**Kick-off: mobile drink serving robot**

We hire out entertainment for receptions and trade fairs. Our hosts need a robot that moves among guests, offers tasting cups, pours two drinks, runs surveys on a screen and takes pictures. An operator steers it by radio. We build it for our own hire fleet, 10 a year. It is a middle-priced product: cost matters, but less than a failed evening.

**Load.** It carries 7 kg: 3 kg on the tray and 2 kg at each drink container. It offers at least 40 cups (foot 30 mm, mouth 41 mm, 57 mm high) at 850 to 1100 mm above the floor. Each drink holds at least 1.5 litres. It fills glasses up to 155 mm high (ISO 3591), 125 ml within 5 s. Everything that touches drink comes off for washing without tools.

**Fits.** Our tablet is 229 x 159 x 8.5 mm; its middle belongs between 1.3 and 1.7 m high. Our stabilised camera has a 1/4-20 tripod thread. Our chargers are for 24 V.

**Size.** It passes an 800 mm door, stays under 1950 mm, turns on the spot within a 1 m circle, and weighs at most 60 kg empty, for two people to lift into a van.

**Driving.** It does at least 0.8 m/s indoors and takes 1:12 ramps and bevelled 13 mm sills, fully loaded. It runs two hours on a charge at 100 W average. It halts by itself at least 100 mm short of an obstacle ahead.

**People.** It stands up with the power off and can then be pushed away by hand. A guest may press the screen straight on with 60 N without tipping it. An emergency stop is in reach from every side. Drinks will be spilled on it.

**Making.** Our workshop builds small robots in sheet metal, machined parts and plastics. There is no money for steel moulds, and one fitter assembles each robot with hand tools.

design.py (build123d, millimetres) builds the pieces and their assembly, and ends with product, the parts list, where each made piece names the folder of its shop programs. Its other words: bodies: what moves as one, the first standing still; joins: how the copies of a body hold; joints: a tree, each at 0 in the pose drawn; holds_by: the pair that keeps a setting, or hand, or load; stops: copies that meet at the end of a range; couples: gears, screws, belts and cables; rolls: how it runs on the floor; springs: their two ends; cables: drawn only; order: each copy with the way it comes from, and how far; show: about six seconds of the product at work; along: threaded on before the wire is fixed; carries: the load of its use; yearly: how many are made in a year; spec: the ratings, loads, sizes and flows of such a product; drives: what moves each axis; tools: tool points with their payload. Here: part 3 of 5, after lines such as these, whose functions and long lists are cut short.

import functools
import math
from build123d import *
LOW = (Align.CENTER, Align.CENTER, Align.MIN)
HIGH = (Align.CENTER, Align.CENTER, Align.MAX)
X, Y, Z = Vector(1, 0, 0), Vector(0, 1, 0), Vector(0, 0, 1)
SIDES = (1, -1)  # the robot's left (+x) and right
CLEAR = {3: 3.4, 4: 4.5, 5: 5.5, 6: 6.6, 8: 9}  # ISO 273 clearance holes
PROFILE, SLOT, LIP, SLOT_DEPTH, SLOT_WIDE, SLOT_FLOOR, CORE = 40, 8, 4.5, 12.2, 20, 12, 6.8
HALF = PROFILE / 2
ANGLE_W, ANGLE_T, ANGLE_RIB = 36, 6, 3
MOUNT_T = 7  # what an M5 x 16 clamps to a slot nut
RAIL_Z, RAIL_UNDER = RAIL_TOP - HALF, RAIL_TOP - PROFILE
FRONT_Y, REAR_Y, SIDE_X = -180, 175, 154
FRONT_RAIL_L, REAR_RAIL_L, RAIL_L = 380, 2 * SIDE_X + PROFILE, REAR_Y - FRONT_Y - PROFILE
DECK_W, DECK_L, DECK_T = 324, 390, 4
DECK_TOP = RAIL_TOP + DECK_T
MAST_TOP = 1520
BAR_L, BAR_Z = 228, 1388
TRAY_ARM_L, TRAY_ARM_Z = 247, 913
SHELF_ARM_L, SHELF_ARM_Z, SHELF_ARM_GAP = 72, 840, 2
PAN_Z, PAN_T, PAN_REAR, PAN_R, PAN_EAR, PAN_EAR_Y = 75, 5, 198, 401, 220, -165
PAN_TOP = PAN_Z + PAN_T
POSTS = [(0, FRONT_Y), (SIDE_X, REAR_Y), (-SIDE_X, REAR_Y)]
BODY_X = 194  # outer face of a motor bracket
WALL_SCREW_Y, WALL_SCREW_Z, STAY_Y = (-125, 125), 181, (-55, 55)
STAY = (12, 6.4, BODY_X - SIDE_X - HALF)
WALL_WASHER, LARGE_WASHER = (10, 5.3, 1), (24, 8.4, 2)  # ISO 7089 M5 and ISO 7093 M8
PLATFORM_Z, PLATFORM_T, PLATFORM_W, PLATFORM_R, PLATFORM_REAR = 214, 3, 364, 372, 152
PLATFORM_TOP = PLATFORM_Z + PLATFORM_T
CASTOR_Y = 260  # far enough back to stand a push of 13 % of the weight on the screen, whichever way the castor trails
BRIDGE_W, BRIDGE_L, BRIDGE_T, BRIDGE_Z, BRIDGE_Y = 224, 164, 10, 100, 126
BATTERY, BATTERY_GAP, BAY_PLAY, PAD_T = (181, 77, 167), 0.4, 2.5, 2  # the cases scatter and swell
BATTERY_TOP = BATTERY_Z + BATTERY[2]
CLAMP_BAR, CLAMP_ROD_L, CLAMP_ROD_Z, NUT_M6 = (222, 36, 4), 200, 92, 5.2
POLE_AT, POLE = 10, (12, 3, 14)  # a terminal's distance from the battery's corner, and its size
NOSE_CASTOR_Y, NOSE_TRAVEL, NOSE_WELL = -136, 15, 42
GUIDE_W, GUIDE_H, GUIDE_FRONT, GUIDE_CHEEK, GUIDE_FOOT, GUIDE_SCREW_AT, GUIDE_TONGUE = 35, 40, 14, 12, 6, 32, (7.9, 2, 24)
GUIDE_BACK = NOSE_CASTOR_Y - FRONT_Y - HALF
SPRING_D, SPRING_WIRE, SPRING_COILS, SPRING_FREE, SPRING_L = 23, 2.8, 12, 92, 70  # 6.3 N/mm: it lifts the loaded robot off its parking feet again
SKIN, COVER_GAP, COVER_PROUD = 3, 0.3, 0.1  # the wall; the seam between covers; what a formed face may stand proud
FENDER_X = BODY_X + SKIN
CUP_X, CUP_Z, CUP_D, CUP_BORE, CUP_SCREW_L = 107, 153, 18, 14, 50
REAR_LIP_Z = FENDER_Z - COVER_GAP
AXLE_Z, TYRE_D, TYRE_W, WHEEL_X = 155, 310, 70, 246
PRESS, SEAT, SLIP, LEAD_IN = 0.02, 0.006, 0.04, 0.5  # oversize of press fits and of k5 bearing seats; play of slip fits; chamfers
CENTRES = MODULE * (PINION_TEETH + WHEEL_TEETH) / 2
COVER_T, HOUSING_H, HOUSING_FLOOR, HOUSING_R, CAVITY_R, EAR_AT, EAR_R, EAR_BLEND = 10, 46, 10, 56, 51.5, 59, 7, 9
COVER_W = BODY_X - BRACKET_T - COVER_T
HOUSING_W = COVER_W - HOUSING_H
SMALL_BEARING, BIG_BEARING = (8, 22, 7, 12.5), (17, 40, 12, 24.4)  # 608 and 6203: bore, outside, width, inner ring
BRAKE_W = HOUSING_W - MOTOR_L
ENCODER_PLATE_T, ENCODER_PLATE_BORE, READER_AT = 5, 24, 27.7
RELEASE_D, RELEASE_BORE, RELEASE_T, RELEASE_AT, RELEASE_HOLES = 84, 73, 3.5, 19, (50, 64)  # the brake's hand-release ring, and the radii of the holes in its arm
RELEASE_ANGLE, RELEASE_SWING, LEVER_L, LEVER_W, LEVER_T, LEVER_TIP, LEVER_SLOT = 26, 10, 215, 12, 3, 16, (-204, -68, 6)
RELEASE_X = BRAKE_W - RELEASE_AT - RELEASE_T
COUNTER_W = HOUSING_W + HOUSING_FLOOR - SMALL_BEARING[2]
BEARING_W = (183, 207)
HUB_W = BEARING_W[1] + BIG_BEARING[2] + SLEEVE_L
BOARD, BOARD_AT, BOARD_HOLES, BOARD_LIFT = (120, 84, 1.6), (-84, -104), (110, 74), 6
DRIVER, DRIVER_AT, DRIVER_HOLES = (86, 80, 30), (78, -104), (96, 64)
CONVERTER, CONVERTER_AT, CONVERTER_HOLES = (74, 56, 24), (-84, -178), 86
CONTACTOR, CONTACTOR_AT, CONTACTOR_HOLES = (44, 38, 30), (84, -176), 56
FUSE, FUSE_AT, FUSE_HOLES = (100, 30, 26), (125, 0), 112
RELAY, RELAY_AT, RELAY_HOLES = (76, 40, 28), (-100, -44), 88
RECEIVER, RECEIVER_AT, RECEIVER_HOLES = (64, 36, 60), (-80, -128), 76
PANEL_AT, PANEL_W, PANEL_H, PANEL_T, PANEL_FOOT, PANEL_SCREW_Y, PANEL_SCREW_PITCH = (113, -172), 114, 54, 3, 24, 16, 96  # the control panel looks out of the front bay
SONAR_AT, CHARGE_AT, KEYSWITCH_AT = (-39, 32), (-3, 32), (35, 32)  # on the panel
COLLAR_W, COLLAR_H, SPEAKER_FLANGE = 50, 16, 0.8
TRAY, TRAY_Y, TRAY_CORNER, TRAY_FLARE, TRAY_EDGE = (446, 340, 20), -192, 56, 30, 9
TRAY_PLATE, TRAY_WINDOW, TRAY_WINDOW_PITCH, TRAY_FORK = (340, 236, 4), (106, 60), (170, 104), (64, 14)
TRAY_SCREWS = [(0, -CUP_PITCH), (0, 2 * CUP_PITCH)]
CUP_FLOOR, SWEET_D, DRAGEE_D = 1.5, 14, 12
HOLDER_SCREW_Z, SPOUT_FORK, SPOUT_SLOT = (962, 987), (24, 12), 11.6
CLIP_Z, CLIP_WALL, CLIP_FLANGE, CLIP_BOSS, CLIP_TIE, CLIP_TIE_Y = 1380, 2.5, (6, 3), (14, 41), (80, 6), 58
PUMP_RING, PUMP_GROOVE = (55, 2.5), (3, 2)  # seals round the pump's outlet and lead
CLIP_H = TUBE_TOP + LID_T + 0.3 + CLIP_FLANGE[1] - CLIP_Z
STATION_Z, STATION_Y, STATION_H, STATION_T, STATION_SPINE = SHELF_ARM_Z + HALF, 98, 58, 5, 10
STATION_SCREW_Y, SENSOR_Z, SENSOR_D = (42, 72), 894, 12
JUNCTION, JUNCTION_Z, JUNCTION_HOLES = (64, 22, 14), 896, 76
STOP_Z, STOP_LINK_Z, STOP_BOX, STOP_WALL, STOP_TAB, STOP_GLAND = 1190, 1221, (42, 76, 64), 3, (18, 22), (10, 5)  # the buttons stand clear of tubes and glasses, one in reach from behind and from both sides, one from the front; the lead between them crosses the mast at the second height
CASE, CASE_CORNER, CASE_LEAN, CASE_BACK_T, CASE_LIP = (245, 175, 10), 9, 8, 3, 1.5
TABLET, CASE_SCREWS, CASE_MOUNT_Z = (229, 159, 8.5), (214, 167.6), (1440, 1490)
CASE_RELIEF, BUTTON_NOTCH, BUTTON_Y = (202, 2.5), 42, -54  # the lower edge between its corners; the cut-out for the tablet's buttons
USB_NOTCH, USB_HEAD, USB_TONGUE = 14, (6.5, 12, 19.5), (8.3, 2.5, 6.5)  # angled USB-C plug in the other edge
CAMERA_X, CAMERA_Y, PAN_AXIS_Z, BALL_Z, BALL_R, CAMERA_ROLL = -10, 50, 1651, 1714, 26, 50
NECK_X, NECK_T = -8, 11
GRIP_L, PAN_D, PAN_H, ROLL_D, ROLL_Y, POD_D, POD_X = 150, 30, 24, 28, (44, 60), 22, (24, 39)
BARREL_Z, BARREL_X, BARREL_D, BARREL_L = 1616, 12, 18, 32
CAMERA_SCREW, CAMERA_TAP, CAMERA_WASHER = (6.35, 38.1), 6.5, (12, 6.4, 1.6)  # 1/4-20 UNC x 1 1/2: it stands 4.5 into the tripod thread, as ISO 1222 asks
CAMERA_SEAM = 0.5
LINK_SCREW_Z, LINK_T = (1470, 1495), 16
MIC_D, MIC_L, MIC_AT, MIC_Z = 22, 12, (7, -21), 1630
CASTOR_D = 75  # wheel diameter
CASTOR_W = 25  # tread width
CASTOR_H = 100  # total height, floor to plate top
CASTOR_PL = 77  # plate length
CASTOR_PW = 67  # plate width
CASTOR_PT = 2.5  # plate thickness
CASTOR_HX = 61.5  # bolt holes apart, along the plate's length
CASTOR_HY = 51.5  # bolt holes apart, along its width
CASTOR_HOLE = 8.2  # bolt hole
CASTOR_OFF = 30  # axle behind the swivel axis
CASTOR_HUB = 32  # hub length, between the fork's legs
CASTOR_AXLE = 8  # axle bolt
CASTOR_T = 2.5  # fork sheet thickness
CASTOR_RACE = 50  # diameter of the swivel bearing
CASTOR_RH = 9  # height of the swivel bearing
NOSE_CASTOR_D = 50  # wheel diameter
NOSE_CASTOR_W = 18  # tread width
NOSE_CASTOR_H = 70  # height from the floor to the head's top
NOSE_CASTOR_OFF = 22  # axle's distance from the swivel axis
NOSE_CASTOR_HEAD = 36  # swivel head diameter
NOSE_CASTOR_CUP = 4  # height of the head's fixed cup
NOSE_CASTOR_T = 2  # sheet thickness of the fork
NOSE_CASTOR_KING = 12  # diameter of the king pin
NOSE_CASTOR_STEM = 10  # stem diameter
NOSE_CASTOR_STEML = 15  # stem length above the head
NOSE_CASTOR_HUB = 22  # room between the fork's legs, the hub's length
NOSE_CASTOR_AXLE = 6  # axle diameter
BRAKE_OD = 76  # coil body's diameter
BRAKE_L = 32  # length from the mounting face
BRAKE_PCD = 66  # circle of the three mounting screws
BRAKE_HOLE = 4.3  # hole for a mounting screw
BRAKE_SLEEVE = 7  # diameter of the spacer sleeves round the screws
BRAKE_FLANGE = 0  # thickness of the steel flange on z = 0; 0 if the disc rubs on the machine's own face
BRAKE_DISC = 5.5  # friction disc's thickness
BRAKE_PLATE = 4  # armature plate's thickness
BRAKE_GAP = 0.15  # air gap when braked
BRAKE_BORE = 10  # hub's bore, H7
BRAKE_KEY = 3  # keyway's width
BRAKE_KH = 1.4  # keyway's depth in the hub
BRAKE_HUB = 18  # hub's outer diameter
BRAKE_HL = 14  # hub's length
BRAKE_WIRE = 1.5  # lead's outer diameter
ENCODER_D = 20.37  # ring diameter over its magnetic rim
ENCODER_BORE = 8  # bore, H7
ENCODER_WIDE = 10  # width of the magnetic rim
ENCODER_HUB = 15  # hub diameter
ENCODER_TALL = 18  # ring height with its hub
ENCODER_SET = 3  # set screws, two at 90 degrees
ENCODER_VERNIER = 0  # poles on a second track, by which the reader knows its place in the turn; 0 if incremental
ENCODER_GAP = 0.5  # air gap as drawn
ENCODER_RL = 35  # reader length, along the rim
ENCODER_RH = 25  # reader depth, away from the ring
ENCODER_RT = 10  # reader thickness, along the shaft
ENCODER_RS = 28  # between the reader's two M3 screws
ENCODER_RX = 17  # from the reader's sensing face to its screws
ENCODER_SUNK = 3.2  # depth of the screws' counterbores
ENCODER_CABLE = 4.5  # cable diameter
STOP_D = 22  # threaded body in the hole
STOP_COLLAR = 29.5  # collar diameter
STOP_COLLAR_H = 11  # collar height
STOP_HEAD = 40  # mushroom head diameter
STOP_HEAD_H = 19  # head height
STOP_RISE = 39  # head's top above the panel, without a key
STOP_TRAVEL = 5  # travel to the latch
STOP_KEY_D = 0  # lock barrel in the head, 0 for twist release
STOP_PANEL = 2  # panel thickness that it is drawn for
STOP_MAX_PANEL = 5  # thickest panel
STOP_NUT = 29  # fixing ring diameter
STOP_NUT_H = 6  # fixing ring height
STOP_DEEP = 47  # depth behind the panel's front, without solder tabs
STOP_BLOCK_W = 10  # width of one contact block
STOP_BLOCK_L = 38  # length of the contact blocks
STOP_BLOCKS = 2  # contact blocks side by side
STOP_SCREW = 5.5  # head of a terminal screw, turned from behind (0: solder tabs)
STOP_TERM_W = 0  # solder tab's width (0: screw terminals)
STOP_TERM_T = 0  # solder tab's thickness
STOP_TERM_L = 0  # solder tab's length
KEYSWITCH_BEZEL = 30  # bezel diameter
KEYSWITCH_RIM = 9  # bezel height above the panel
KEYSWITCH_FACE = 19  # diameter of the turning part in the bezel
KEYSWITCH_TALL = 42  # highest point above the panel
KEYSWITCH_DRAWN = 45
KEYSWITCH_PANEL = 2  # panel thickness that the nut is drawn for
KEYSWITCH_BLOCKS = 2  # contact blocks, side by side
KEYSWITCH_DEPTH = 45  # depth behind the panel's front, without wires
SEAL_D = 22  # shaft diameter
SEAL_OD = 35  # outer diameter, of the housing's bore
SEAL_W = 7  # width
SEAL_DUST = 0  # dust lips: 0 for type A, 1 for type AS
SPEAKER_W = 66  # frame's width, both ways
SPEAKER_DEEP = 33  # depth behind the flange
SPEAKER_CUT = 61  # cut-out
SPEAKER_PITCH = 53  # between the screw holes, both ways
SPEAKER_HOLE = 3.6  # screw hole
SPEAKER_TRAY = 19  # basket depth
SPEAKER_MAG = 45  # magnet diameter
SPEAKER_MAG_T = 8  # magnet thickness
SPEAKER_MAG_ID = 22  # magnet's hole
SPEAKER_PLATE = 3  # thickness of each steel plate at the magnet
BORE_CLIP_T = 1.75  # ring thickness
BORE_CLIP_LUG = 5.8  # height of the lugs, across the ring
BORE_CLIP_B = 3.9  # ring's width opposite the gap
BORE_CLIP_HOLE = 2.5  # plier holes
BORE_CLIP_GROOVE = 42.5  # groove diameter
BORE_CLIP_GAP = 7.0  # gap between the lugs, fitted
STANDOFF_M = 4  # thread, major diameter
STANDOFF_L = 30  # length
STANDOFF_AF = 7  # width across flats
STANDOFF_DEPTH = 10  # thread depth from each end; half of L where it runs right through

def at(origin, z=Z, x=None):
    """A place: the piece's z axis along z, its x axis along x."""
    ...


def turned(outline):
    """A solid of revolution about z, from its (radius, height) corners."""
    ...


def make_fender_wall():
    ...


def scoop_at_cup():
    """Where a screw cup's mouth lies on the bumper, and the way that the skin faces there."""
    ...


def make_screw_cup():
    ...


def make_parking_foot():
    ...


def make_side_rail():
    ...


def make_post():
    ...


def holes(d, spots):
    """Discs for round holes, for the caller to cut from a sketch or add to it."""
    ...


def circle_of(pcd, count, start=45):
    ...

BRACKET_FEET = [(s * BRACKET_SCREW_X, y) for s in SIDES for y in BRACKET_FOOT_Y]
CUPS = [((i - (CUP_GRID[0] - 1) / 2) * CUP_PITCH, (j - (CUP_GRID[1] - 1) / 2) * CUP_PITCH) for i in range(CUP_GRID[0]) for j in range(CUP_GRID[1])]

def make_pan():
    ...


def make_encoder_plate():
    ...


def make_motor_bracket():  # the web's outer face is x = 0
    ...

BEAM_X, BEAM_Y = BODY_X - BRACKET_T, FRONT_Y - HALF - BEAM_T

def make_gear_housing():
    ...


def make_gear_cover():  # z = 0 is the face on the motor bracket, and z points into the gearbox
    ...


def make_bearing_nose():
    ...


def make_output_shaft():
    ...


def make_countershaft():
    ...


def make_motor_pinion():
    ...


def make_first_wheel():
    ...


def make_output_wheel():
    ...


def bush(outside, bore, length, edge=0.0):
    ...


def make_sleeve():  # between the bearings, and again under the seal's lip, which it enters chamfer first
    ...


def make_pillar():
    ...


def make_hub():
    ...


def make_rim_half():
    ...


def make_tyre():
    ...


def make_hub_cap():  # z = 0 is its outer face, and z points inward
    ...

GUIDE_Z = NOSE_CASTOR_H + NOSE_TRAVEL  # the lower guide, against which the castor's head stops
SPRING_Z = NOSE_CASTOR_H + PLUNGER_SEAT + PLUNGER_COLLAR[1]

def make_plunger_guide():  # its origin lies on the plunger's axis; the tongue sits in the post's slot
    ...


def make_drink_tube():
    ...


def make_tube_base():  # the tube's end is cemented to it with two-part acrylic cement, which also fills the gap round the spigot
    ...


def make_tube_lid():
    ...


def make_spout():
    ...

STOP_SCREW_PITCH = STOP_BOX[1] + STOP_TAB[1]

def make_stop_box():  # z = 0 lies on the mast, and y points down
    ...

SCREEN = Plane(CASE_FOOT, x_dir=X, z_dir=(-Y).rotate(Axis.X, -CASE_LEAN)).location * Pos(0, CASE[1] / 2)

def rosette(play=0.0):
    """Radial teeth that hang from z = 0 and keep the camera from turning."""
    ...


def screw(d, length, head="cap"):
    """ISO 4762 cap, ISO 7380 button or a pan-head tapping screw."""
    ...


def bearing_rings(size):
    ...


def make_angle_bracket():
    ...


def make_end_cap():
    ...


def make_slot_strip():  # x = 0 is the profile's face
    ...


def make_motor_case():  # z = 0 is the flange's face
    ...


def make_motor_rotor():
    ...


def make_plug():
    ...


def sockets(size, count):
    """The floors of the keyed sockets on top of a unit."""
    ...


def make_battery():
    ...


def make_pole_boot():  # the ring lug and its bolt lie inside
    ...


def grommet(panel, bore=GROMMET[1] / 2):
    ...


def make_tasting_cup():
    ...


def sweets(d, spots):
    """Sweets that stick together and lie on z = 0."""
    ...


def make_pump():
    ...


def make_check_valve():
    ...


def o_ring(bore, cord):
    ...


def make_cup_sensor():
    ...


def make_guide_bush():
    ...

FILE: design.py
USB_SOCKET = at((TABLET[0] / 2, 0, -TABLET[2] / 2), X, Y)


def make_tablet():
    with BuildPart() as tablet:
        with BuildSketch():
            RectangleRounded(*TABLET[:2], 6)
        extrude(amount=-TABLET[2])
        with BuildSketch(USB_SOCKET):
            SlotOverall(*USB_TONGUE[:2])
        extrude(amount=-USB_TONGUE[2] - 0.5, mode=Mode.SUBTRACT)
        with BuildSketch(at((-TABLET[0] / 2, BUTTON_Y, -TABLET[2] / 2), -X, Y)):  # power and volume buttons
            with GridLocations(BUTTON_NOTCH / 2.5, 0, 2, 1):
                SlotOverall(12, 2.5)
        extrude(amount=0.8)
    return tablet.part


def make_usb_plug():  # z points out of the socket, and the lead leaves along -y
    thick, wide, long = USB_HEAD
    with BuildPart() as plug:
        with BuildSketch():
            with Locations((0, thick / 2)):
                RectangleRounded(wide, long, 2, align=(Align.CENTER, Align.MAX))
        extrude(amount=thick)
        with BuildSketch():
            SlotOverall(USB_TONGUE[0] + 2 * PRESS, USB_TONGUE[1] + 2 * PRESS)
        extrude(amount=-USB_TONGUE[2])
    return plug.part


def seam(d, z):
    """The groove between two shells of the camera."""
    return turned([(d / 2 - CAMERA_SEAM, z), (d / 2 + 1, z), (d / 2 + 1, z + CAMERA_SEAM), (d / 2 - CAMERA_SEAM, z + CAMERA_SEAM)])


# Gimbal camera: grip and pan arm about the pan axis, roll arm and ball about the ball's centre
def make_camera_grip():
    mount = Vector(BARREL_X - CAMERA_X, 0, BARREL_Z - PAN_AXIS_Z)
    with BuildPart() as grip:
        for z, wide, deep in ((-GRIP_L, 28, 36), (-52, 29, 38), (-38, 38, 42), (-16, 38, 42), (-13, 32, 34)):
            with BuildSketch(Plane.XY.offset(z)):
                RectangleRounded(wide, deep, 12)
        loft(ruled=True)
        add(turned([(0, -14), (17.5, -14), (17.5, -8), (PAN_D / 2, -2), (PAN_D / 2, -0.1), (0, -0.1)]))
        add(seam(35, -11), mode=Mode.SUBTRACT)
        Cylinder(4, 20)
        with Locations((0, 0, 8)):
            Cylinder(11, 10, align=LOW)
        with Locations(at(mount, X)):
            Cylinder(BARREL_D / 2 + 0.5, 10, align=HIGH)
            Hole(CAMERA_SCREW[0] / 2, CAMERA_TAP)
            add(rosette(0.1), mode=Mode.SUBTRACT)
        with Locations(at((*MIC_AT, MIC_Z - PAN_AXIS_Z), -Y)):
            Cylinder(4, 4, align=HIGH)
            Hole(1.75, 14)
    return grip.part


def make_camera_pan_arm():
    ball = BALL_Z - PAN_AXIS_Z
    with BuildPart() as arm:
        Cylinder(PAN_D / 2, PAN_H, align=LOW)
        fillet(arm.edges().sort_by(Axis.Z)[-1], 1.5)
        add(seam(PAN_D, PAN_H - 4), mode=Mode.SUBTRACT)
        with BuildSketch(Plane.YZ.offset(NECK_X)):
            Polygon((2, PAN_H - 1), (6, PAN_H - 10), (14, PAN_H - 10), (ROLL_Y[1] - 1, ball - 14), (ROLL_Y[1] - 1, ball - 6), (ROLL_Y[0] + 2, ball - 6), (ROLL_Y[0] + 2, ball - 16), align=None)
        extrude(amount=NECK_T / 2, both=True)
        with Locations(at((0, ROLL_Y[0], ball), Y)):
            Cylinder(ROLL_D / 2, ROLL_Y[1] - ROLL_Y[0], align=LOW)
            Cylinder(4.05, 4, align=LOW, mode=Mode.SUBTRACT)
        with Locations(at((0, ROLL_Y[0] + 3.95, ball), Y)):
            Cylinder(10.1, 8.1, align=LOW, mode=Mode.SUBTRACT)
        Cylinder(4.05, 8, align=LOW, mode=Mode.SUBTRACT)
        with Locations((0, 0, 7.95)):
            Cylinder(11.1, 10.1, align=LOW, mode=Mode.SUBTRACT)
    return arm.part


def make_camera_roll_arm():
    with BuildPart() as arm:
        with BuildSketch():
            Circle(POD_X[1] - 1)
            Circle(POD_X[1] - 6, mode=Mode.SUBTRACT)
            split(bisect_by=Plane.XZ, keep=Keep.BOTTOM)
        extrude(amount=7, both=True)
        with Locations(at((0, POD_X[1] - 5, 0), Y)):
            Cylinder(ROLL_D / 2 - 1, ROLL_Y[0] - POD_X[1] + 4.9, align=LOW)
            Cylinder(4, 16, align=LOW)
        with Locations(at((0, ROLL_Y[0] + 4, 0), Y)):
            Cylinder(10, 8, align=LOW)
        with Locations(*[at((s * POD_X[0], 0, 0), X * s) for s in SIDES]):
            Cylinder(POD_D / 2, POD_X[1] - POD_X[0], align=LOW)
            Cylinder(4.05, 8, align=LOW, mode=Mode.SUBTRACT)
    return arm.part


def make_camera_ball():
    with BuildPart() as ball:
        Sphere(BALL_R)
        Box(2 * POD_X[0] - 0.2, 2 * BALL_R, 2 * BALL_R, mode=Mode.INTERSECT)
        with Locations(at((0, 0, 0), X)):
            Cylinder(4, 2 * POD_X[0] + 14)
        with Locations(at((0, 0, 0), -Y)):
            Cylinder(17, BALL_R - 1, align=LOW)
            add(seam(34, BALL_R - 5), mode=Mode.SUBTRACT)
        with Locations(at((0, 1 - BALL_R, 0), -Y)):
            CounterSinkHole(6, 14, 5, 150)
            Cylinder(10, 2, align=LOW, mode=Mode.SUBTRACT)
    return ball.part


def make_microphone():
    with BuildPart() as microphone:
        Cylinder(MIC_D / 2, MIC_L, align=LOW)
        fillet(microphone.edges().sort_by(Axis.Z)[-1], 3)
        Cylinder((3.5 + PRESS) / 2, 13, align=HIGH)  # 3.5 mm jack plug
    return microphone.part


def make_set_screw():
    return turned([(0.8, 0), (1.5, 0), (1.5, -3.5), (1, -4), (0, -4), (0, -2), (0.8, -2)])


def make_threaded_rod():
    return turned([(0, 0), (3, 0), (3, -CLAMP_ROD_L), (0, -CLAMP_ROD_L)])


def make_castor_plate():
    with BuildPart() as plate:
        with Locations((0, 0, -CASTOR_PT / 2)):
            Box(CASTOR_PL, CASTOR_PW, CASTOR_PT)
        fillet(plate.edges().filter_by(Axis.Z), 2.5 * CASTOR_PT)
        with GridLocations(CASTOR_HX, CASTOR_HY, 2, 2):
            Hole(CASTOR_HOLE / 2)
        with Locations((0, 0, -CASTOR_PT)):  # upper ball race
            Cone(0.36 * CASTOR_RACE, 0.46 * CASTOR_RACE, 0.45 * CASTOR_RH, rotation=(180, 0, 0), align=(Align.CENTER, Align.CENTER, Align.MIN))
        floor = CASTOR_PT + CASTOR_RH + CASTOR_T
        with Locations((0, 0, -floor / 2 - 0.2)):  # king pin, riveted under the fork
            Cylinder(CASTOR_AXLE / 2 + 1, floor + 0.4 - CASTOR_PT)
        with Locations((0, 0, -floor - 0.2)):
            Cone(0.8 * CASTOR_AXLE + 1, 0.6 * CASTOR_AXLE, 0.3 * CASTOR_AXLE, rotation=(180, 0, 0), align=(Align.CENTER, Align.CENTER, Align.MIN))
        Cylinder(0.8 * CASTOR_AXLE, CASTOR_PT, mode=Mode.SUBTRACT)  # the pin's head lies sunk in the plate
    return plate.part


def make_castor_fork():
    top, axle = -CASTOR_PT - CASTOR_RH, CASTOR_D / 2 - CASTOR_H
    with BuildPart() as fork:
        with BuildSketch(Plane.YZ):  # bent sheet: a crown and two legs
            with Locations((0, top - CASTOR_H)):
                RectangleRounded(CASTOR_HUB + 2 * CASTOR_T, 2 * CASTOR_H, 2.5 * CASTOR_T)
                RectangleRounded(CASTOR_HUB, 2 * CASTOR_H - 2 * CASTOR_T, 1.5 * CASTOR_T, mode=Mode.SUBTRACT)
        extrude(amount=2 * CASTOR_D, both=True)
        with BuildSketch(Plane.XZ):  # outline from the side
            with Locations((-CASTOR_OFF, axle)):
                Circle(1.3 * CASTOR_AXLE)
            with Locations((0, top - CASTOR_RH / 2)):
                Rectangle(CASTOR_RACE, CASTOR_RH)
            make_hull()
        extrude(amount=CASTOR_D, both=True, mode=Mode.INTERSECT)
        with Locations((0, 0, top)):  # lower ball race
            Cone(CASTOR_RACE / 2, 0.46 * CASTOR_RACE, 0.5 * CASTOR_RH, align=(Align.CENTER, Align.CENTER, Align.MIN))
        with Locations((0, 0, top)):
            Cylinder(CASTOR_AXLE / 2 + 1.1, 3 * CASTOR_RH, mode=Mode.SUBTRACT)
        with Locations(Location((-CASTOR_OFF, 0, axle), (90, 0, 0))):
            Cylinder(CASTOR_AXLE / 2, CASTOR_HUB + 2 * CASTOR_T + 1.6 * CASTOR_AXLE)
        for side in (-1, 1):  # bolt head and nut
            with BuildSketch(Plane((-CASTOR_OFF, side * (CASTOR_HUB / 2 + CASTOR_T), axle), (1, 0, 0), (0, side, 0))):
                RegularPolygon(0.8 * CASTOR_AXLE, 6, major_radius=False)
            extrude(amount=0.65 * CASTOR_AXLE)
    return fork.part


def make_castor_wheel():
    with BuildPart() as wheel:
        with Locations(Location((-CASTOR_OFF, 0, CASTOR_D / 2 - CASTOR_H), (90, 0, 0))):
            Cylinder(CASTOR_D / 2, CASTOR_W)
        fillet(wheel.edges().filter_by(GeomType.CIRCLE), 0.16 * CASTOR_W)
        for side in (-1, 1):
            with Locations(Location((-CASTOR_OFF, side * CASTOR_W / 2, CASTOR_D / 2 - CASTOR_H), (90, 0, 0))):
                Cylinder(0.38 * CASTOR_D, 0.06 * CASTOR_W, mode=Mode.SUBTRACT)  # the rim lies in from the tread
                Cylinder(0.33 * CASTOR_D, 0.6 * CASTOR_W, mode=Mode.SUBTRACT)
        with Locations(Location((-CASTOR_OFF, 0, CASTOR_D / 2 - CASTOR_H), (90, 0, 0))):
            Cylinder(0.9 * CASTOR_AXLE + 2, CASTOR_HUB - 0.4)
            Cylinder(CASTOR_AXLE / 2 + 0.1, 2 * CASTOR_HUB, mode=Mode.SUBTRACT)
    return wheel.part


def make_nose_castor_head():
    down = (Align.CENTER, Align.CENTER, Align.MAX)
    with BuildPart() as head:
        Cylinder(NOSE_CASTOR_HEAD / 2, NOSE_CASTOR_CUP, align=down)
        fillet(head.edges().sort_by(Axis.Z)[-1], NOSE_CASTOR_CUP * 0.5)
        Cylinder(NOSE_CASTOR_KING / 2, NOSE_CASTOR_CUP + NOSE_CASTOR_T + 2.4, align=down)
        with Locations((0, 0, -NOSE_CASTOR_CUP - NOSE_CASTOR_T - 0.4)):
            Cylinder(NOSE_CASTOR_KING / 2 + 2.5, 2, align=down)  # the king pin's riveted end, under the fork
        Cylinder(NOSE_CASTOR_STEM / 2, NOSE_CASTOR_STEML, align=LOW)
        chamfer(head.edges().sort_by(Axis.Z)[-1], 1)
    return head.part

def make_nose_castor_fork():
    top = -NOSE_CASTOR_CUP - 0.2
    axle = NOSE_CASTOR_D / 2 - NOSE_CASTOR_H
    with BuildPart() as fork:
        with BuildSketch(Plane.XY.offset(top)):
            Circle(NOSE_CASTOR_HEAD / 2)
            Rectangle(NOSE_CASTOR_HEAD * 0.7, NOSE_CASTOR_HUB + 2 * NOSE_CASTOR_T)
        extrude(amount=-NOSE_CASTOR_T)
        for s in (-1, 1):  # the legs trail back to the axle
            with BuildSketch(Plane.XZ.offset(s * (NOSE_CASTOR_HUB + NOSE_CASTOR_T) / 2)):
                with Locations((0, top - NOSE_CASTOR_T / 2)):
                    Rectangle(NOSE_CASTOR_HEAD * 0.7, NOSE_CASTOR_T)
                with Locations((NOSE_CASTOR_OFF, axle)):
                    Circle(NOSE_CASTOR_AXLE * 1.3)
                make_hull()
            extrude(amount=NOSE_CASTOR_T / 2, both=True)
        with Locations(Location((NOSE_CASTOR_OFF, 0, axle), (90, 0, 0))):
            Cylinder(NOSE_CASTOR_AXLE / 2, NOSE_CASTOR_HUB + 2 * NOSE_CASTOR_T)
            Cylinder(NOSE_CASTOR_AXLE * 0.85, NOSE_CASTOR_HUB + 2 * NOSE_CASTOR_T + NOSE_CASTOR_AXLE * 0.8)  # axle heads
            Cylinder(NOSE_CASTOR_AXLE * 0.85, NOSE_CASTOR_HUB, mode=Mode.SUBTRACT)
            Cylinder(NOSE_CASTOR_AXLE / 2, NOSE_CASTOR_HUB)
        Cylinder(NOSE_CASTOR_KING / 2 + 0.1, 2 * (NOSE_CASTOR_CUP + NOSE_CASTOR_T + 0.2), mode=Mode.SUBTRACT)
    return fork.part


def make_nose_castor_wheel():
    with BuildPart() as wheel:
        with Locations(Location((NOSE_CASTOR_OFF, 0, NOSE_CASTOR_D / 2 - NOSE_CASTOR_H), (90, 0, 0))):
            Cylinder(NOSE_CASTOR_D / 2, NOSE_CASTOR_W)
            fillet(wheel.edges().filter_by(GeomType.CIRCLE), NOSE_CASTOR_W * 0.2)
            Cylinder(NOSE_CASTOR_D * 0.37, NOSE_CASTOR_W, mode=Mode.SUBTRACT)
            Cylinder(NOSE_CASTOR_D * 0.37, NOSE_CASTOR_W * 0.5)  # the wheel's web, set in from the tread
            Cylinder(NOSE_CASTOR_AXLE * 1.15, NOSE_CASTOR_HUB - 0.4)
            Cylinder(NOSE_CASTOR_AXLE / 2 + 0.1, NOSE_CASTOR_HUB, mode=Mode.SUBTRACT)
    return wheel.part


def brake_helper(d, low, high):
    """Upright round bars where the three screws pass."""
    with BuildPart() as bars:
        with Locations(*[(BRAKE_PCD / 2 * math.cos(math.radians(a)), BRAKE_PCD / 2 * math.sin(math.radians(a)), (low + high) / 2) for a in (90, 210, 330)]):
            Cylinder(d / 2, high - low)
    return bars.part


def make_brake_body():
    low = BRAKE_FLANGE + BRAKE_DISC + BRAKE_PLATE + BRAKE_GAP
    with BuildPart() as body:
        with Locations((0, 0, (low + BRAKE_L) / 2)):
            Cylinder(BRAKE_OD / 2, BRAKE_L - low)
        chamfer(body.edges().group_by(Axis.Z)[-1], 0.01 * BRAKE_OD)
        with Locations((0, 0, BRAKE_L)):
            Cylinder(BRAKE_PCD * 0.36, 1.6, mode=Mode.SUBTRACT)  # shallow recess on the back
        add(brake_helper(BRAKE_SLEEVE, 0, low + 1))
        if BRAKE_FLANGE:
            with Locations((0, 0, BRAKE_FLANGE / 2)):
                Cylinder(BRAKE_OD / 2, BRAKE_FLANGE)
        with Locations((0, 0, BRAKE_L / 2)):
            Cylinder(BRAKE_HUB / 2 + 0.5, BRAKE_L, mode=Mode.SUBTRACT)
        add(brake_helper(BRAKE_HOLE, 0, BRAKE_L), mode=Mode.SUBTRACT)
        with Locations((0, -BRAKE_OD / 2, low + 0.3 * (BRAKE_L - low))):
            Box(2 * BRAKE_WIRE + 1, 6, BRAKE_WIRE + 1, mode=Mode.SUBTRACT)  # where the leads come out
        with BuildSketch(Plane.XY.offset(RELEASE_AT - 0.1)):  # the release ring turns in this groove
            Circle(BRAKE_OD)
            Circle(RELEASE_BORE / 2 - 0.1, mode=Mode.SUBTRACT)
        extrude(amount=RELEASE_T + 0.2, mode=Mode.SUBTRACT)
    return body.part


def make_brake_release():  # turned, it lifts the armature on three ball ramps, latches and opens a microswitch; these lie inside the brake
    with BuildPart() as ring:
        with BuildSketch():
            Circle(RELEASE_D / 2)
            SlotCenterPoint((RELEASE_HOLES[1] / 2, 0), (RELEASE_HOLES[1], 0), LEVER_W)
            Circle(RELEASE_BORE / 2, mode=Mode.SUBTRACT)
            add(holes(CLEAR[4], [(r, 0) for r in RELEASE_HOLES]), mode=Mode.SUBTRACT)
        extrude(amount=RELEASE_T)
    return ring.part


def make_brake_plate():
    low = BRAKE_FLANGE + BRAKE_DISC
    with BuildPart() as plate:
        with Locations((0, 0, low + BRAKE_PLATE / 2)):
            Cylinder(BRAKE_OD / 2 - 0.5, BRAKE_PLATE)
            Cylinder(BRAKE_HUB / 2 + 0.5, BRAKE_PLATE, mode=Mode.SUBTRACT)
        add(brake_helper(BRAKE_SLEEVE + 0.4, low, low + BRAKE_PLATE), mode=Mode.SUBTRACT)  # it slides on the sleeves
    return plate.part


def make_brake_rotor():
    with BuildPart() as rotor:
        with Locations((0, 0, BRAKE_FLANGE + BRAKE_DISC / 2)):
            Cylinder((BRAKE_PCD - BRAKE_SLEEVE) / 2 - 1, BRAKE_DISC)
        with Locations((0, 0, BRAKE_FLANGE + BRAKE_HL / 2)):
            Cylinder(BRAKE_HUB / 2, BRAKE_HL)
            Cylinder(BRAKE_BORE / 2, BRAKE_HL, mode=Mode.SUBTRACT)
            Box(BRAKE_KEY, BRAKE_BORE / 2 + BRAKE_KH, BRAKE_HL, align=(Align.CENTER, Align.MIN, Align.CENTER), mode=Mode.SUBTRACT)
    return rotor.part


def make_encoder_reader():
    face = ENCODER_D / 2 + ENCODER_GAP
    with BuildPart() as reader:
        with Locations((face, 0, 0)):
            Box(ENCODER_RH, ENCODER_RL, ENCODER_RT, align=(Align.MIN, Align.CENTER, Align.MIN))
        fillet(reader.edges().filter_by(Axis.Z), 1.5)
        chamfer(reader.faces().sort_by(Axis.Z)[-1].edges(), 0.5)
        for wide, deep in ((3.4, ENCODER_RT), (5.8, ENCODER_SUNK)):  # slots for M3 socket heads, to set the air gap
            with BuildSketch(Plane.XY.offset(ENCODER_RT)):
                with Locations((face + ENCODER_RX, -ENCODER_RS / 2), (face + ENCODER_RX, ENCODER_RS / 2)):
                    SlotCenterToCenter(2, wide)
            extrude(amount=-deep, mode=Mode.SUBTRACT)
        with Locations(Location((face + ENCODER_RH, 0, ENCODER_RT / 2), (0, 90, 0))):
            Cylinder(ENCODER_CABLE / 2 + 1.2, 4, align=(Align.CENTER, Align.CENTER, Align.MIN))  # the cable's sleeve
        with Locations((face + 4, 0, ENCODER_RT)):
            Cylinder(1, 0.6, mode=Mode.SUBTRACT)  # marks the sensing point
    return reader.part


def make_encoder_ring():
    up = (Align.CENTER, Align.CENTER, Align.MIN)
    with BuildPart() as ring:
        Cylinder(ENCODER_D / 2, ENCODER_WIDE, align=up)
        for z in (0, ENCODER_WIDE - 0.4):  # the edges of the magnetic rim, 1.5 mm thick
            with BuildSketch(Plane.XY.offset(z)):
                Circle(ENCODER_D / 2 - 1.5)
                Circle(ENCODER_D / 2 - 1.8, mode=Mode.SUBTRACT)
            extrude(amount=0.4, mode=Mode.SUBTRACT)
        if ENCODER_VERNIER:
            with BuildSketch(Plane.XY.offset(ENCODER_WIDE / 2 - 0.15)):  # parts the two tracks
                Circle(ENCODER_D / 2 + 1)
                Circle(ENCODER_D / 2 - 0.2, mode=Mode.SUBTRACT)
            extrude(amount=0.3, mode=Mode.SUBTRACT)
        Cylinder(ENCODER_HUB / 2, ENCODER_TALL, align=up)
        chamfer(ring.edges().group_by(Axis.Z)[-1], 0.5)
        Cylinder(ENCODER_BORE / 2, ENCODER_TALL, align=up, mode=Mode.SUBTRACT)
        for turn in (0, 90):
            with Locations(Location((0, 0, ENCODER_WIDE + 4), (-turn, 90 - turn, 0))):
                Cylinder(ENCODER_SET / 2, ENCODER_HUB, align=up, mode=Mode.SUBTRACT)
    return ring.part


def make_stop_body():
    with BuildPart() as body:
        Cylinder(STOP_COLLAR / 2, STOP_COLLAR_H, align=(Align.CENTER, Align.CENTER, Align.MIN))
        fillet(body.edges().group_by(Axis.Z)[-1], 1.2)
        Cylinder(STOP_D / 2, STOP_MAX_PANEL + STOP_NUT_H + 2, rotation=(180, 0, 0), align=(Align.CENTER, Align.CENTER, Align.MIN))
        with Locations((0, 0, STOP_COLLAR_H)):
            Cylinder(0.41 * STOP_D + 0.15, 2 * STOP_TRAVEL + 2, mode=Mode.SUBTRACT)  # the head's stem slides here
    return body.part


def make_stop_head():
    with BuildPart() as head:
        with Locations((0, 0, STOP_RISE - STOP_HEAD_H / 2)):
            Cylinder(STOP_HEAD / 2, STOP_HEAD_H)
        fillet(head.edges().group_by(Axis.Z)[-1], 0.5 * STOP_HEAD_H)
        fillet(head.edges().group_by(Axis.Z)[0], 1.5)
        with Locations((0, 0, STOP_COLLAR_H - 0.8)):
            Cylinder(0.41 * STOP_D, STOP_RISE - STOP_COLLAR_H - 2, align=(Align.CENTER, Align.CENTER, Align.MIN))
        if STOP_KEY_D:
            with Locations((0, 0, STOP_RISE - 1)):
                Cylinder(STOP_KEY_D / 2, 5, align=(Align.CENTER, Align.CENTER, Align.MIN))
            with Locations((0, 0, STOP_RISE + 4)):
                Box(2, 0.55 * STOP_KEY_D, 6, mode=Mode.SUBTRACT)  # keyway
        else:
            with BuildSketch(Plane.XY.offset(STOP_RISE)):  # arrows that show the way to turn
                for a in (0, 120, 240):
                    SlotArc(CenterArc((0, 0), 0.19 * STOP_HEAD, a, 60), 0.035 * STOP_HEAD)
                    with Locations(Location((0.19 * STOP_HEAD * math.cos(math.radians(a)), 0.19 * STOP_HEAD * math.sin(math.radians(a)), 0), (0, 0, a + 30))):
                        RegularPolygon(0.07 * STOP_HEAD, 3)
            extrude(amount=-0.7, mode=Mode.SUBTRACT)
    return head.part


def make_stop_nut():
    with BuildPart() as nut:
        with Locations((0, 0, -STOP_PANEL - STOP_NUT_H / 2)):
            Cylinder(STOP_NUT / 2, STOP_NUT_H)
            with PolarLocations(STOP_NUT / 2, 12):
                Cylinder(0.05 * STOP_NUT, STOP_NUT_H, mode=Mode.SUBTRACT)
            Cylinder(STOP_D / 2, STOP_NUT_H, mode=Mode.SUBTRACT)
    return nut.part


def make_stop_contacts():
    top = -STOP_MAX_PANEL - STOP_NUT_H - 2
    with BuildPart() as contacts:
        with Locations((0, 0, top - 3)):
            Box(STOP_COLLAR, STOP_COLLAR, 6)  # coupling on the body's end
        fillet(contacts.edges().filter_by(Axis.Z), 2)
        with Locations((0, 0, (top - 6 - STOP_DEEP) / 2)):
            with GridLocations(STOP_BLOCK_W, 0, STOP_BLOCKS, 1):
                Box(STOP_BLOCK_W - 0.3, STOP_BLOCK_L, STOP_DEEP + top - 6)
        if STOP_SCREW:
            with GridLocations(STOP_BLOCK_W, STOP_BLOCK_L, STOP_BLOCKS, 2):
                with Locations((0, 0, 8 - STOP_DEEP)):
                    Box(4.5, 12, 4.5, mode=Mode.SUBTRACT)  # the wire goes in at the block's end
            with GridLocations(STOP_BLOCK_W, STOP_BLOCK_L - 10, STOP_BLOCKS, 2):
                with Locations((0, 0, -STOP_DEEP)):
                    Cylinder(STOP_SCREW / 2 + 0.5, 6, mode=Mode.SUBTRACT)
                with Locations((0, 0, 2.2 - STOP_DEEP)):
                    Cylinder(STOP_SCREW / 2, 2.4)  # terminal screw, sunk
                with Locations((0, 0, 1 - STOP_DEEP)):
                    Box(STOP_SCREW, 1, 1.6, mode=Mode.SUBTRACT)
        else:
            with Locations((0, 0, -STOP_DEEP - STOP_TERM_L / 2)):
                with GridLocations(STOP_BLOCK_W, STOP_BLOCK_L - 1.6 * STOP_TERM_W, STOP_BLOCKS, 2):
                    Box(STOP_TERM_W, STOP_TERM_T, STOP_TERM_L)
    return contacts.part


def make_keyswitch_head():
    with BuildPart() as head:
        with Locations((0, 0, KEYSWITCH_RIM / 2)):
            Cylinder(KEYSWITCH_BEZEL / 2, KEYSWITCH_RIM)
        chamfer(head.edges().group_by(Axis.Z)[-1], 1.5)
        with Locations((0, 0, -8)):
            Cylinder(11, 16)  # M22 barrel through the panel
        with Locations((0, 11.5, -0.4 * KEYSWITCH_PANEL)):
            Box(3, 2.4, 0.8 * KEYSWITCH_PANEL)  # lug that sits in the hole's notch
        with Locations((0, 0, KEYSWITCH_RIM / 2 + 1)):
            Cylinder(KEYSWITCH_FACE / 2 + 0.15, KEYSWITCH_RIM - 2, mode=Mode.SUBTRACT)  # pocket for the turning part
        with Locations((0, 0, -9)):
            Cylinder(8, 14, mode=Mode.SUBTRACT)
        with Locations((0, 0, -15)):
            Box(3.1, 22, 2, mode=Mode.SUBTRACT)  # notches that clock the carrier
    return head.part


def make_keyswitch_nut():
    with BuildPart() as nut:
        with Locations((0, 0, -KEYSWITCH_PANEL - 2.5)):
            Cylinder(14.3, 5)
            Cylinder(11, 5, mode=Mode.SUBTRACT)
            with PolarLocations(14.6, 12):
                Cylinder(1.2, 5, mode=Mode.SUBTRACT)  # grips for the ring spanner
    return nut.part


def make_keyswitch_lock():
    with BuildPart() as lock:
        with Locations((0, 0, KEYSWITCH_RIM / 2 + 1.75)):
            Cylinder(KEYSWITCH_FACE / 2, KEYSWITCH_RIM - 0.5)
        chamfer(lock.edges().group_by(Axis.Z)[-1], 0.6)
        with Locations((0, 0, (KEYSWITCH_RIM + KEYSWITCH_TALL) / 2 - 6)):
            Box(2, 8, KEYSWITCH_TALL - KEYSWITCH_RIM - 12)  # the key's blade
        with BuildSketch(Plane.YZ):
            with Locations((0, KEYSWITCH_TALL - 10)):
                RectangleRounded(24, 20, 7)
            with Locations((0, KEYSWITCH_TALL - 5)):
                Circle(2.5, mode=Mode.SUBTRACT)  # for a key ring
        extrude(amount=1, both=True)
    return lock.part.rotate(Axis.Z, KEYSWITCH_DRAWN)


def make_keyswitch_contacts():
    deep = KEYSWITCH_DEPTH - 20
    with BuildPart() as block:
        with Locations((0, 0, -16)):
            Box(30, 34, 8)  # carrier, clamped on the barrel
        with Locations((0, 0, -14)):
            Cylinder(11.05, 4, mode=Mode.SUBTRACT)
        with Locations((0, 0, -15.1)):
            Box(3, 24, 1.8)
        with Locations((0, 0, -20 - deep / 2)):
            with GridLocations(20, 1, KEYSWITCH_BLOCKS, 1):
                Box(9.8, 40, deep)
        with Locations((0, 0, -KEYSWITCH_DEPTH)):
            with GridLocations(20, 30, KEYSWITCH_BLOCKS, 2):
                Cylinder(3.3, 8, mode=Mode.SUBTRACT)
        with Locations((0, 0, -KEYSWITCH_DEPTH + 3)):
            with GridLocations(20, 30, KEYSWITCH_BLOCKS, 2):
                Cylinder(2.9, 2)  # terminal screws
                with Locations((0, 0, -1)):
                    Box(5, 0.8, 1.2, mode=Mode.SUBTRACT)
        with Locations((0, 0, -KEYSWITCH_DEPTH + 8)):
            with GridLocations(20, 40, KEYSWITCH_BLOCKS, 2):
                Box(5, 8, 4, mode=Mode.SUBTRACT)  # wire entries
    return block.part


def make_seal_seal():
    r, h, w = SEAL_D / 2, (SEAL_OD - SEAL_D) / 2, SEAL_W  # h is the room between shaft and housing
    ring = [(0.93, 0), (1, 0.1), (1, 0.9), (0.93, 1), (0.76, 1), (0.72, 0.95), (0.72, 0.28)]
    # the lip touches the shaft at 0.72 of the width: steep (45 deg) on the oil side, shallow (25 deg) on the air side
    lip = [(0.3, 0.28), (0.25, 0.42), (0.3, 0.56), (0.3, 0.76), (0.36, 0.8), (0.36, 0.88), (0.3, 0.95), (0.23, 0.95), (0, 0.72), (0.205, 0.28), (0.22, 0)]
    with BuildPart() as seal:
        with BuildSketch(Plane.XZ):
            with BuildLine():
                Polyline(*[(r + a * h, b * w) for a, b in ring], *[(r + a * w, b * w) for a, b in lip], close=True)
            make_face()
            with Locations((r + 0.34 * w, 0.66 * w)):
                Circle(0.07 * w)  # the garter spring, in its groove, a little to the air side of the edge
            if SEAL_DUST:
                with BuildLine():
                    Polyline(*[(r + a * w, b * w) for a, b in [(0.25, 0.02), (0.25, 0.2), (0, 0.1), (0, 0.04)]], close=True)
                make_face()
        revolve(axis=Axis.Z)
    return seal.part


def make_speaker_frame():
    a, b = SPEAKER_CUT / 2 - 1.5, min(SPEAKER_MAG / 2 + 3, SPEAKER_CUT / 2 - 2)
    with BuildPart() as frame:
        with BuildSketch(Plane.XZ):  # 0.8 mm sheet, pressed to a bowl
            with BuildLine():
                Polyline((0, -SPEAKER_TRAY), (b, -SPEAKER_TRAY), (a + 0.9, 0), (a + 0.9, 0.8), (a, 0.8), (b - 0.9, -SPEAKER_TRAY + 0.8), (0, -SPEAKER_TRAY + 0.8), close=True)
            make_face()
        revolve(axis=Axis.Z)
        with PolarLocations((a + b) / 2, 4):
            with Locations((0, 0, -SPEAKER_TRAY * 0.48)):
                Box(12, SPEAKER_CUT * 0.42, SPEAKER_TRAY * 0.5, mode=Mode.SUBTRACT)  # windows behind the cone
        with BuildSketch():
            with BuildSketch(mode=Mode.PRIVATE) as rounds:
                Circle(SPEAKER_W / 2)
                with GridLocations(SPEAKER_PITCH, SPEAKER_PITCH, 2, 2):
                    Circle(SPEAKER_HOLE)
            make_hull(rounds.sketch.edges())
            Circle(a, mode=Mode.SUBTRACT)
            with GridLocations(SPEAKER_PITCH, SPEAKER_PITCH, 2, 2):
                Circle(SPEAKER_HOLE / 2, mode=Mode.SUBTRACT)
        extrude(amount=0.8)
        with Locations((0, 0, -SPEAKER_TRAY), (0, 0, -SPEAKER_TRAY - SPEAKER_PLATE - SPEAKER_MAG_T)):
            Cylinder(SPEAKER_MAG / 2 - 1, SPEAKER_PLATE, align=(Align.CENTER, Align.CENTER, Align.MAX))
        with Locations((0, 0, -SPEAKER_TRAY)):
            Cylinder(SPEAKER_MAG_ID / 2 - 2, SPEAKER_DEEP - SPEAKER_TRAY, align=(Align.CENTER, Align.CENTER, Align.MAX))  # the pole
    return frame.part


def make_speaker_magnet():
    with BuildPart() as magnet:
        with Locations((0, 0, -SPEAKER_TRAY - SPEAKER_PLATE)):
            Cylinder(SPEAKER_MAG / 2, SPEAKER_MAG_T, align=(Align.CENTER, Align.CENTER, Align.MAX))
            Cylinder(SPEAKER_MAG_ID / 2, SPEAKER_MAG_T, align=(Align.CENTER, Align.CENTER, Align.MAX), mode=Mode.SUBTRACT)
        chamfer(magnet.edges().filter_by(GeomType.CIRCLE), 0.5)
    return magnet.part


def make_speaker_cone():
    a, c, low, roll = SPEAKER_CUT / 2 - 1.5, SPEAKER_MAG_ID / 2 - 1.4, -SPEAKER_TRAY + 2.5, 0.08 * SPEAKER_W
    with BuildPart() as cone:
        with BuildSketch(Plane.XZ):  # edge, half-round roll, cone and dust cap: one curve drawn twice, 0.4 mm apart
            with BuildLine():
                for z in (0.8, 1.2):
                    Line((a + 1.5, z), (a - 0.5, z))
                    ThreePointArc((a - 0.5, z), (a - 0.5 - roll / 2, z + 0.35 * roll), (a - 0.5 - roll, z))
                    Line((a - 0.5 - roll, z), (c, low + z))
                    ThreePointArc((c, low + z), (c / 2, low + z + 0.26 * c), (0, low + z + 0.35 * c))
                Line((a + 1.5, 0.8), (a + 1.5, 1.2))
                Line((0, low + 0.35 * c + 0.8), (0, low + 0.35 * c + 1.2))
            make_face()
        revolve(axis=Axis.Z)
        with BuildSketch(Plane.XY.offset(0.8)):  # the card ring that holds the edge down
            Circle(SPEAKER_W / 2 - 0.5)
            Circle(a + 0.5, mode=Mode.SUBTRACT)
            with GridLocations(SPEAKER_PITCH, SPEAKER_PITCH, 2, 2):
                Circle(SPEAKER_HOLE, mode=Mode.SUBTRACT)
        extrude(amount=1.2)
    return cone.part


def make_speaker_terminals():
    inner = SPEAKER_MAG / 2 - 0.9
    long = min(SPEAKER_CUT / 2 - 0.8, SPEAKER_MAG / 2 + 8) - inner  # so that the tags pass the cut-out
    with BuildPart() as terminals:
        with Locations((0, -inner, -SPEAKER_TRAY)):
            Box(10, 2.8, 1, align=(Align.CENTER, Align.MAX, Align.MAX))  # fibre board under the bowl's floor
        with Locations((-3, -inner, -SPEAKER_TRAY - 1), (3, -inner, -SPEAKER_TRAY - 1)):
            Box(2.4, long, 0.5, align=(Align.CENTER, Align.MAX, Align.MAX))
    return terminals.part


def make_bore_clip_ring():
    outer = BORE_CLIP_GROOVE / 2  # it presses on the groove's floor
    reach, across = outer - BORE_CLIP_LUG + BORE_CLIP_HOLE, BORE_CLIP_GAP / 2 + BORE_CLIP_HOLE  # a plier hole from the middle of the ring, and of the gap
    turn = math.asin(across / reach)
    with BuildPart() as ring:
        with BuildSketch() as flat:
            Circle(outer + BORE_CLIP_B)
            with Locations((0, -0.2 * BORE_CLIP_B)):
                Circle(outer - 0.8 * BORE_CLIP_B, mode=Mode.SUBTRACT)  # off centre: the ring thins towards its lugs
            with Locations(Location((0, 0, 0), (0, 0, math.degrees(turn)))):
                with Locations((-BORE_CLIP_GAP / 4, -outer)):
                    Rectangle(2 * BORE_CLIP_HOLE + BORE_CLIP_GAP / 2, 2 * BORE_CLIP_LUG)
            mirror(about=Plane.YZ)
            Circle(outer, mode=Mode.INTERSECT)
            Rectangle(BORE_CLIP_GAP, 2 * outer, align=(Align.CENTER, Align.MAX), mode=Mode.SUBTRACT)
            fillet(flat.vertices(), 0.2 * BORE_CLIP_B)
            with Locations(*[(side * across, -reach * math.cos(turn)) for side in (-1, 1)]):
                Circle(BORE_CLIP_HOLE / 2, mode=Mode.SUBTRACT)  # for the pliers
        extrude(amount=BORE_CLIP_T)
    return ring.part


def make_standoff_standoff(length=STANDOFF_L):
    up = (Align.CENTER, Align.CENTER, Align.MIN)
    with BuildPart() as standoff:
        Cylinder(0.59 * STANDOFF_AF, length, align=up)
        chamfer(standoff.edges().filter_by(GeomType.CIRCLE), 0.08 * STANDOFF_AF)  # turned ends, which cut the hexagon's corners
        with BuildSketch():
            RegularPolygon(STANDOFF_AF / 2, 6, major_radius=False, rotation=30)
        extrude(amount=length, mode=Mode.INTERSECT)
        with Locations((0, 0, 0), (0, 0, length - STANDOFF_DEPTH)):
            Cylinder(STANDOFF_M / 2, STANDOFF_DEPTH, align=up, mode=Mode.SUBTRACT)  # threads, at their major diameter
    return standoff.part


# Places
FLIP = Rot(180, 0, 0)
DRIVES = [at((0, 0, AXLE_Z), X * s, Y) for s in SIDES]


def on_drives(w, spots=((0, 0),), turn=Location()):
    """Places in both drives, the left one's first."""
    return [drive * Pos(x, y, w) * turn for drive in DRIVES for x, y in spots]


def on_level(z, spots, turn=Location()):
    return [Pos(x, y, z) * turn for x, y in spots]


COUNTER, KEY_UP = [(CENTRES, 0)], at((0, 0, 0), X, Z)
BRAKES = on_drives(BRAKE_W, turn=at((0, 0, 0), -Z, Y))
ENCODERS = [brake * Pos(0, 0, BRAKE_L + ENCODER_PLATE_T) * Rot(0, 0, -90) for brake in BRAKES]
BIG_BEARINGS = [drive * Pos(0, 0, w) for drive in DRIVES for w in BEARING_W]
SLEEVES = [drive * place for drive in DRIVES for place in (Pos(0, 0, BEARING_W[0] + BIG_BEARING[2]), Pos(0, 0, HUB_W) * FLIP)]
SMALL_BEARINGS = [drive * Pos(CENTRES, 0, w) for drive in DRIVES for w in (COUNTER_W, COVER_W)]
CASTOR = at((0, CASTOR_Y, BRIDGE_Z), Z, -Y)
NOSE_CASTOR = at((0, NOSE_CASTOR_Y, NOSE_CASTOR_H), Z, Y)
GUIDES = [Pos(0, NOSE_CASTOR_Y, z) for z in (GUIDE_Z, SPRING_Z + SPRING_L)]
GUIDE_SCREWS = [guide * at((0, -GUIDE_BACK, GUIDE_SCREW_AT), Y, Z) for guide in GUIDES]  # on the post's rear face
RELEASE = at((0, 0, AXLE_Z), X, (-Y).rotate(Axis.X, -RELEASE_ANGLE))
LEVER_SCREWS = [RELEASE * Pos(RELEASE_HOLES[0], 0, RELEASE_X - LEVER_T) * FLIP, RELEASE * Pos(RELEASE_HOLES[1], 0, RELEASE_X + RELEASE_T), RELEASE * Pos(RELEASE_HOLES[1], 0, -RELEASE_X - RELEASE_T) * FLIP]
SONAR, CHARGER, KEY = (at((PANEL_AT[0] + x, PANEL_AT[1], PLATFORM_TOP + z), -Y) for x, z in (SONAR_AT, CHARGE_AT, KEYSWITCH_AT))
POLE_X, POLE_Z = BATTERY[0] / 2 - POLE_AT, BATTERY_TOP - POLE[2] / 2
POLE_Y = [BRIDGE_Y + s * (BATTERY[1] + BATTERY_GAP / 2 - POLE_AT) for s in SIDES]  # rear battery, front battery
STOPS = [at((0, s * (HALF + STOP_BOX[2]), STOP_Z), Y * s, X * s) for s in SIDES]  # on the mast's back and front
CLIP_SCREW = at((0, HALF, CLIP_Z + CLIP_H / 2), Y, Z)
USB = SCREEN * Pos(0, 0, -CASE_LIP) * USB_SOCKET
BALL = Location((CAMERA_X, CAMERA_Y, BALL_Z), (0, CAMERA_ROLL, 0))
CUP_NORMAL = scoop_at_cup()[1]
SCREW_CUPS = [at((s * CUP_X, BEAM_Y, CUP_Z), -Y, (s * CUP_NORMAL.X, 0, CUP_NORMAL.Z)) for s in SIDES]
ON_TRAY = Pos(0, TRAY_Y)
PINK_CUPS, MIXED_CUPS = [(x, y) for x, y in CUPS if x < 0], [(x, y) for x, y in CUPS if x > 0 > y]
HEAP = [(x, y, 6 + 10.5 * k) for k in range(4) for x, y in circle_of(SWEET_D + k, 3, 60 * k)]
DRAGEES = [(7.2, 0, 4.5), (7.2, 0, 14.5)]
# Cased units: place, size and number of sockets
UNITS = {"Motor driver": (Pos(*DRIVER_AT, PAN_TOP), DRIVER, 7), "Converter": (Pos(*CONVERTER_AT, PAN_TOP), CONVERTER, 4), "Contactor": (Pos(*CONTACTOR_AT, PAN_TOP), CONTACTOR, 3),
         "Fuse block": (Location((*FUSE_AT, PLATFORM_TOP), (0, 0, 90)), FUSE, 8), "Radio receiver": (Pos(*RECEIVER_AT, PLATFORM_TOP), RECEIVER, 2), "Safety relay": (Pos(*RELAY_AT, PLATFORM_TOP), RELAY, 3),
         "Junction box": (at((0, STATION_Y, JUNCTION_Z), -Y), JUNCTION, 5)}
PLUGS = [(name, place * socket) for name, (place, size, count) in UNITS.items() for socket in sockets(size, count)]

# Angle brackets: the corner, the first leg's way and the second leg's way
ANGLES = [(Vector(corner), a, b) for corner, a, b in [
    ((0, -HALF, DECK_TOP), -Y, Z), ((0, HALF, DECK_TOP), Y, Z),  # mast foot
    ((-HALF, FRONT_Y, RAIL_UNDER), -X, -Z),  # front post
    ((SIDE_X - HALF, FRONT_Y + HALF, RAIL_Z), -X, Y), ((HALF - SIDE_X, FRONT_Y + HALF, RAIL_Z), X, Y),  # deck corners
    ((0, HALF, SHELF_ARM_Z - HALF), Y, -Z),  # shelf arm
    ((SIDE_X, REAR_Y + HALF, REAR_LIP_Z - SKIN), Y, -Z), ((-SIDE_X, REAR_Y + HALF, REAR_LIP_Z - SKIN), Y, -Z),  # rear lip
    ((0, REAR_Y + HALF, RAIL_UNDER), Y, Z)]]  # rear cowl
ON_DECK, ON_COVERS = (0, 1), (6, 7, 8)  # their first legs lie on a sheet
FIRST_SCREWS = [at(c + a * HALF + b * ANGLE_T, b, a) for c, a, b in ANGLES]
SECOND_SCREWS = [at(c + b * HALF + a * ANGLE_T, a, b) for c, a, b in ANGLES]
IN_SLOTS = [k for k in range(len(ANGLES)) if k not in ON_COVERS]
FIRST_NUTS = [FIRST_SCREWS[k] * Pos(0, 0, -ANGLE_T - LIP - DECK_T * (k in ON_DECK)) for k in IN_SLOTS]
SECOND_NUTS = [place * Pos(0, 0, -ANGLE_T - LIP) * Rot(0, 0, 90 * (place is SECOND_SCREWS[-1])) for place in SECOND_SCREWS]  # the last lies in a rail
CORE_SCREWS = [at((0, FRONT_Y + HALF - LIP, RAIL_Z), -Y), *[at((x, REAR_Y - HALF + LIP, RAIL_Z), Y) for x in (0, SIDE_X, -SIDE_X)], *on_level(RAIL_UNDER + LIP, POSTS),
               at((LIP - HALF, 0, RAIL_Z), X), at((HALF - SIDE_X - LIP, 0, RAIL_Z), -X), at((0, LIP - HALF, TRAY_ARM_Z), Y)]
# M5 screws into slot nuts: the place on the profile's face, and the thickness that they clamp
CLAMPED = [(at((0, FRONT_Y - HALF, PLATFORM_TOP + COLLAR_H / 2), -Y, Z), COLLAR_W / 2 - HALF),
           *[(at((x, TRAY_Y + y, TRAY_ARM_Z + HALF), Z, Y), TRAY_PLATE[2] + SKIN) for x, y in TRAY_SCREWS],
           *[(at((0, y, STATION_Z), Z, Y), MOUNT_T) for y in STATION_SCREW_Y],
           *[(at((0, HALF, z), Y, Z), MOUNT_T) for z in (*HOLDER_SCREW_Z, STOP_Z - STOP_SCREW_PITCH / 2, STOP_Z + STOP_SCREW_PITCH / 2)],
           *[(at((0, -HALF, z), -Y, Z), MOUNT_T) for z in CASE_MOUNT_Z],
           *[(at((HALF, 0, z), X, Z), MOUNT_T) for z in LINK_SCREW_Z],
           *[(at((0, -HALF, STOP_Z + s * STOP_SCREW_PITCH / 2), -Y, Z), MOUNT_T) for s in SIDES]]
COVER_WASHERS = [FIRST_SCREWS[k] * Pos(0, 0, -ANGLE_T - SKIN - COVER_PROUD * (k != ON_COVERS[-1])) * FLIP for k in ON_COVERS]
WALL_WASHERS = [at((s * FENDER_X, y, WALL_SCREW_Z), X * s) for s in SIDES for y in WALL_SCREW_Y]
STAYS = [at((s * (SIDE_X + HALF), y, RAIL_Z), X * s, Y) for s in SIDES for y in STAY_Y]
STAY_WASHERS = [p * Pos(0, 0, STAY[2] + SKIN) for p in STAYS]
BARREL_END = at((BARREL_X + BARREL_L, CAMERA_Y, BARREL_Z), X)
END_CAPS = [*[at((s * length / 2, y, z), X * s) for length, y, z in ((FRONT_RAIL_L, FRONT_Y, RAIL_Z), (REAR_RAIL_L, REAR_Y, RAIL_Z), (BAR_L, -PROFILE, BAR_Z)) for s in SIDES],
            at((0, -HALF - TRAY_ARM_L, TRAY_ARM_Z), -Y), at((0, HALF + SHELF_ARM_GAP + SHELF_ARM_L, SHELF_ARM_Z), Y), Pos(0, 0, MAST_TOP)]

if __name__ == "__main__":
    angle, cap, post, side_rail, wall, foot, cup = make_angle_bracket(), make_end_cap(), make_post(), make_side_rail(), make_fender_wall(), make_parking_foot(), make_screw_cup()
    bracket, cover, housing, nose, shaft, counter = make_motor_bracket(), make_gear_cover(), make_gear_housing(), make_bearing_nose(), make_output_shaft(), make_countershaft()
    pinion, first_wheel, output_wheel, sleeve, hub, rim, tyre, hub_cap = make_motor_pinion(), make_first_wheel(), make_output_wheel(), make_sleeve(), make_hub(), make_rim_half(), make_tyre(), make_hub_cap()

    motor, rotor, brake, armature, disc, encoder_plate, reader, ring = make_motor_case(), make_motor_rotor(), make_brake_body(), make_brake_plate(), make_brake_rotor(), make_encoder_plate(), make_encoder_reader(), make_encoder_ring()
    seal, circlip, pillar, battery, tasting_cup = make_seal_seal(), make_bore_clip_ring(), make_pillar(), make_battery(), make_tasting_cup()
    tube, base, lid, pump, valve, spout, sensor = make_drink_tube(), make_tube_base(), make_tube_lid(), make_pump(), make_check_valve(), make_spout(), make_cup_sensor()
    (big_inner, big_outer), (small_inner, small_outer) = bearing_rings(BIG_BEARING), bearing_rings(SMALL_BEARING)
    washer, spacer, set_screw, rod = bush(24, 13, 2.5), bush(6, 3.2, BOARD_LIFT), make_set_screw(), make_threaded_rod()
    wall_washer, large_washer, stay, slot_strip, pump_ring = bush(*WALL_WASHER), bush(*LARGE_WASHER), bush(*STAY), make_slot_strip(), o_ring(*PUMP_RING)
    guide, guide_bush, release, boot, way_grommet = make_plunger_guide(), make_guide_bush(), make_brake_release(), make_pole_boot(), grommet(PLATFORM_T)
    plug, standoff, heap, dragees = make_plug(), make_standoff_standoff(), sweets(SWEET_D, HEAP), sweets(DRAGEE_D, DRAGEES)
    stop_box, stop_body, stop_head, stop_nut, stop_contacts = make_stop_box(), make_stop_body(), make_stop_head(), make_stop_nut(), make_stop_contacts()
    assembly = Compound(children=[
        Location((0, 0, PAN_Z)) * make_pan(),  # Pan-1
        *[at((s * BODY_X, 0, 0), Z, X * s) * bracket for s in SIDES],  # Motor bracket
        *[p * screw(5, 10, "button") for p in on_level(PAN_Z, BRACKET_FEET, FLIP)],  # Bracket screw
        *[p * cover for p in on_drives(COVER_W + COVER_T, turn=FLIP)],  # Gear cover
        *[p * housing for p in on_drives(HOUSING_W)],  # Gear housing
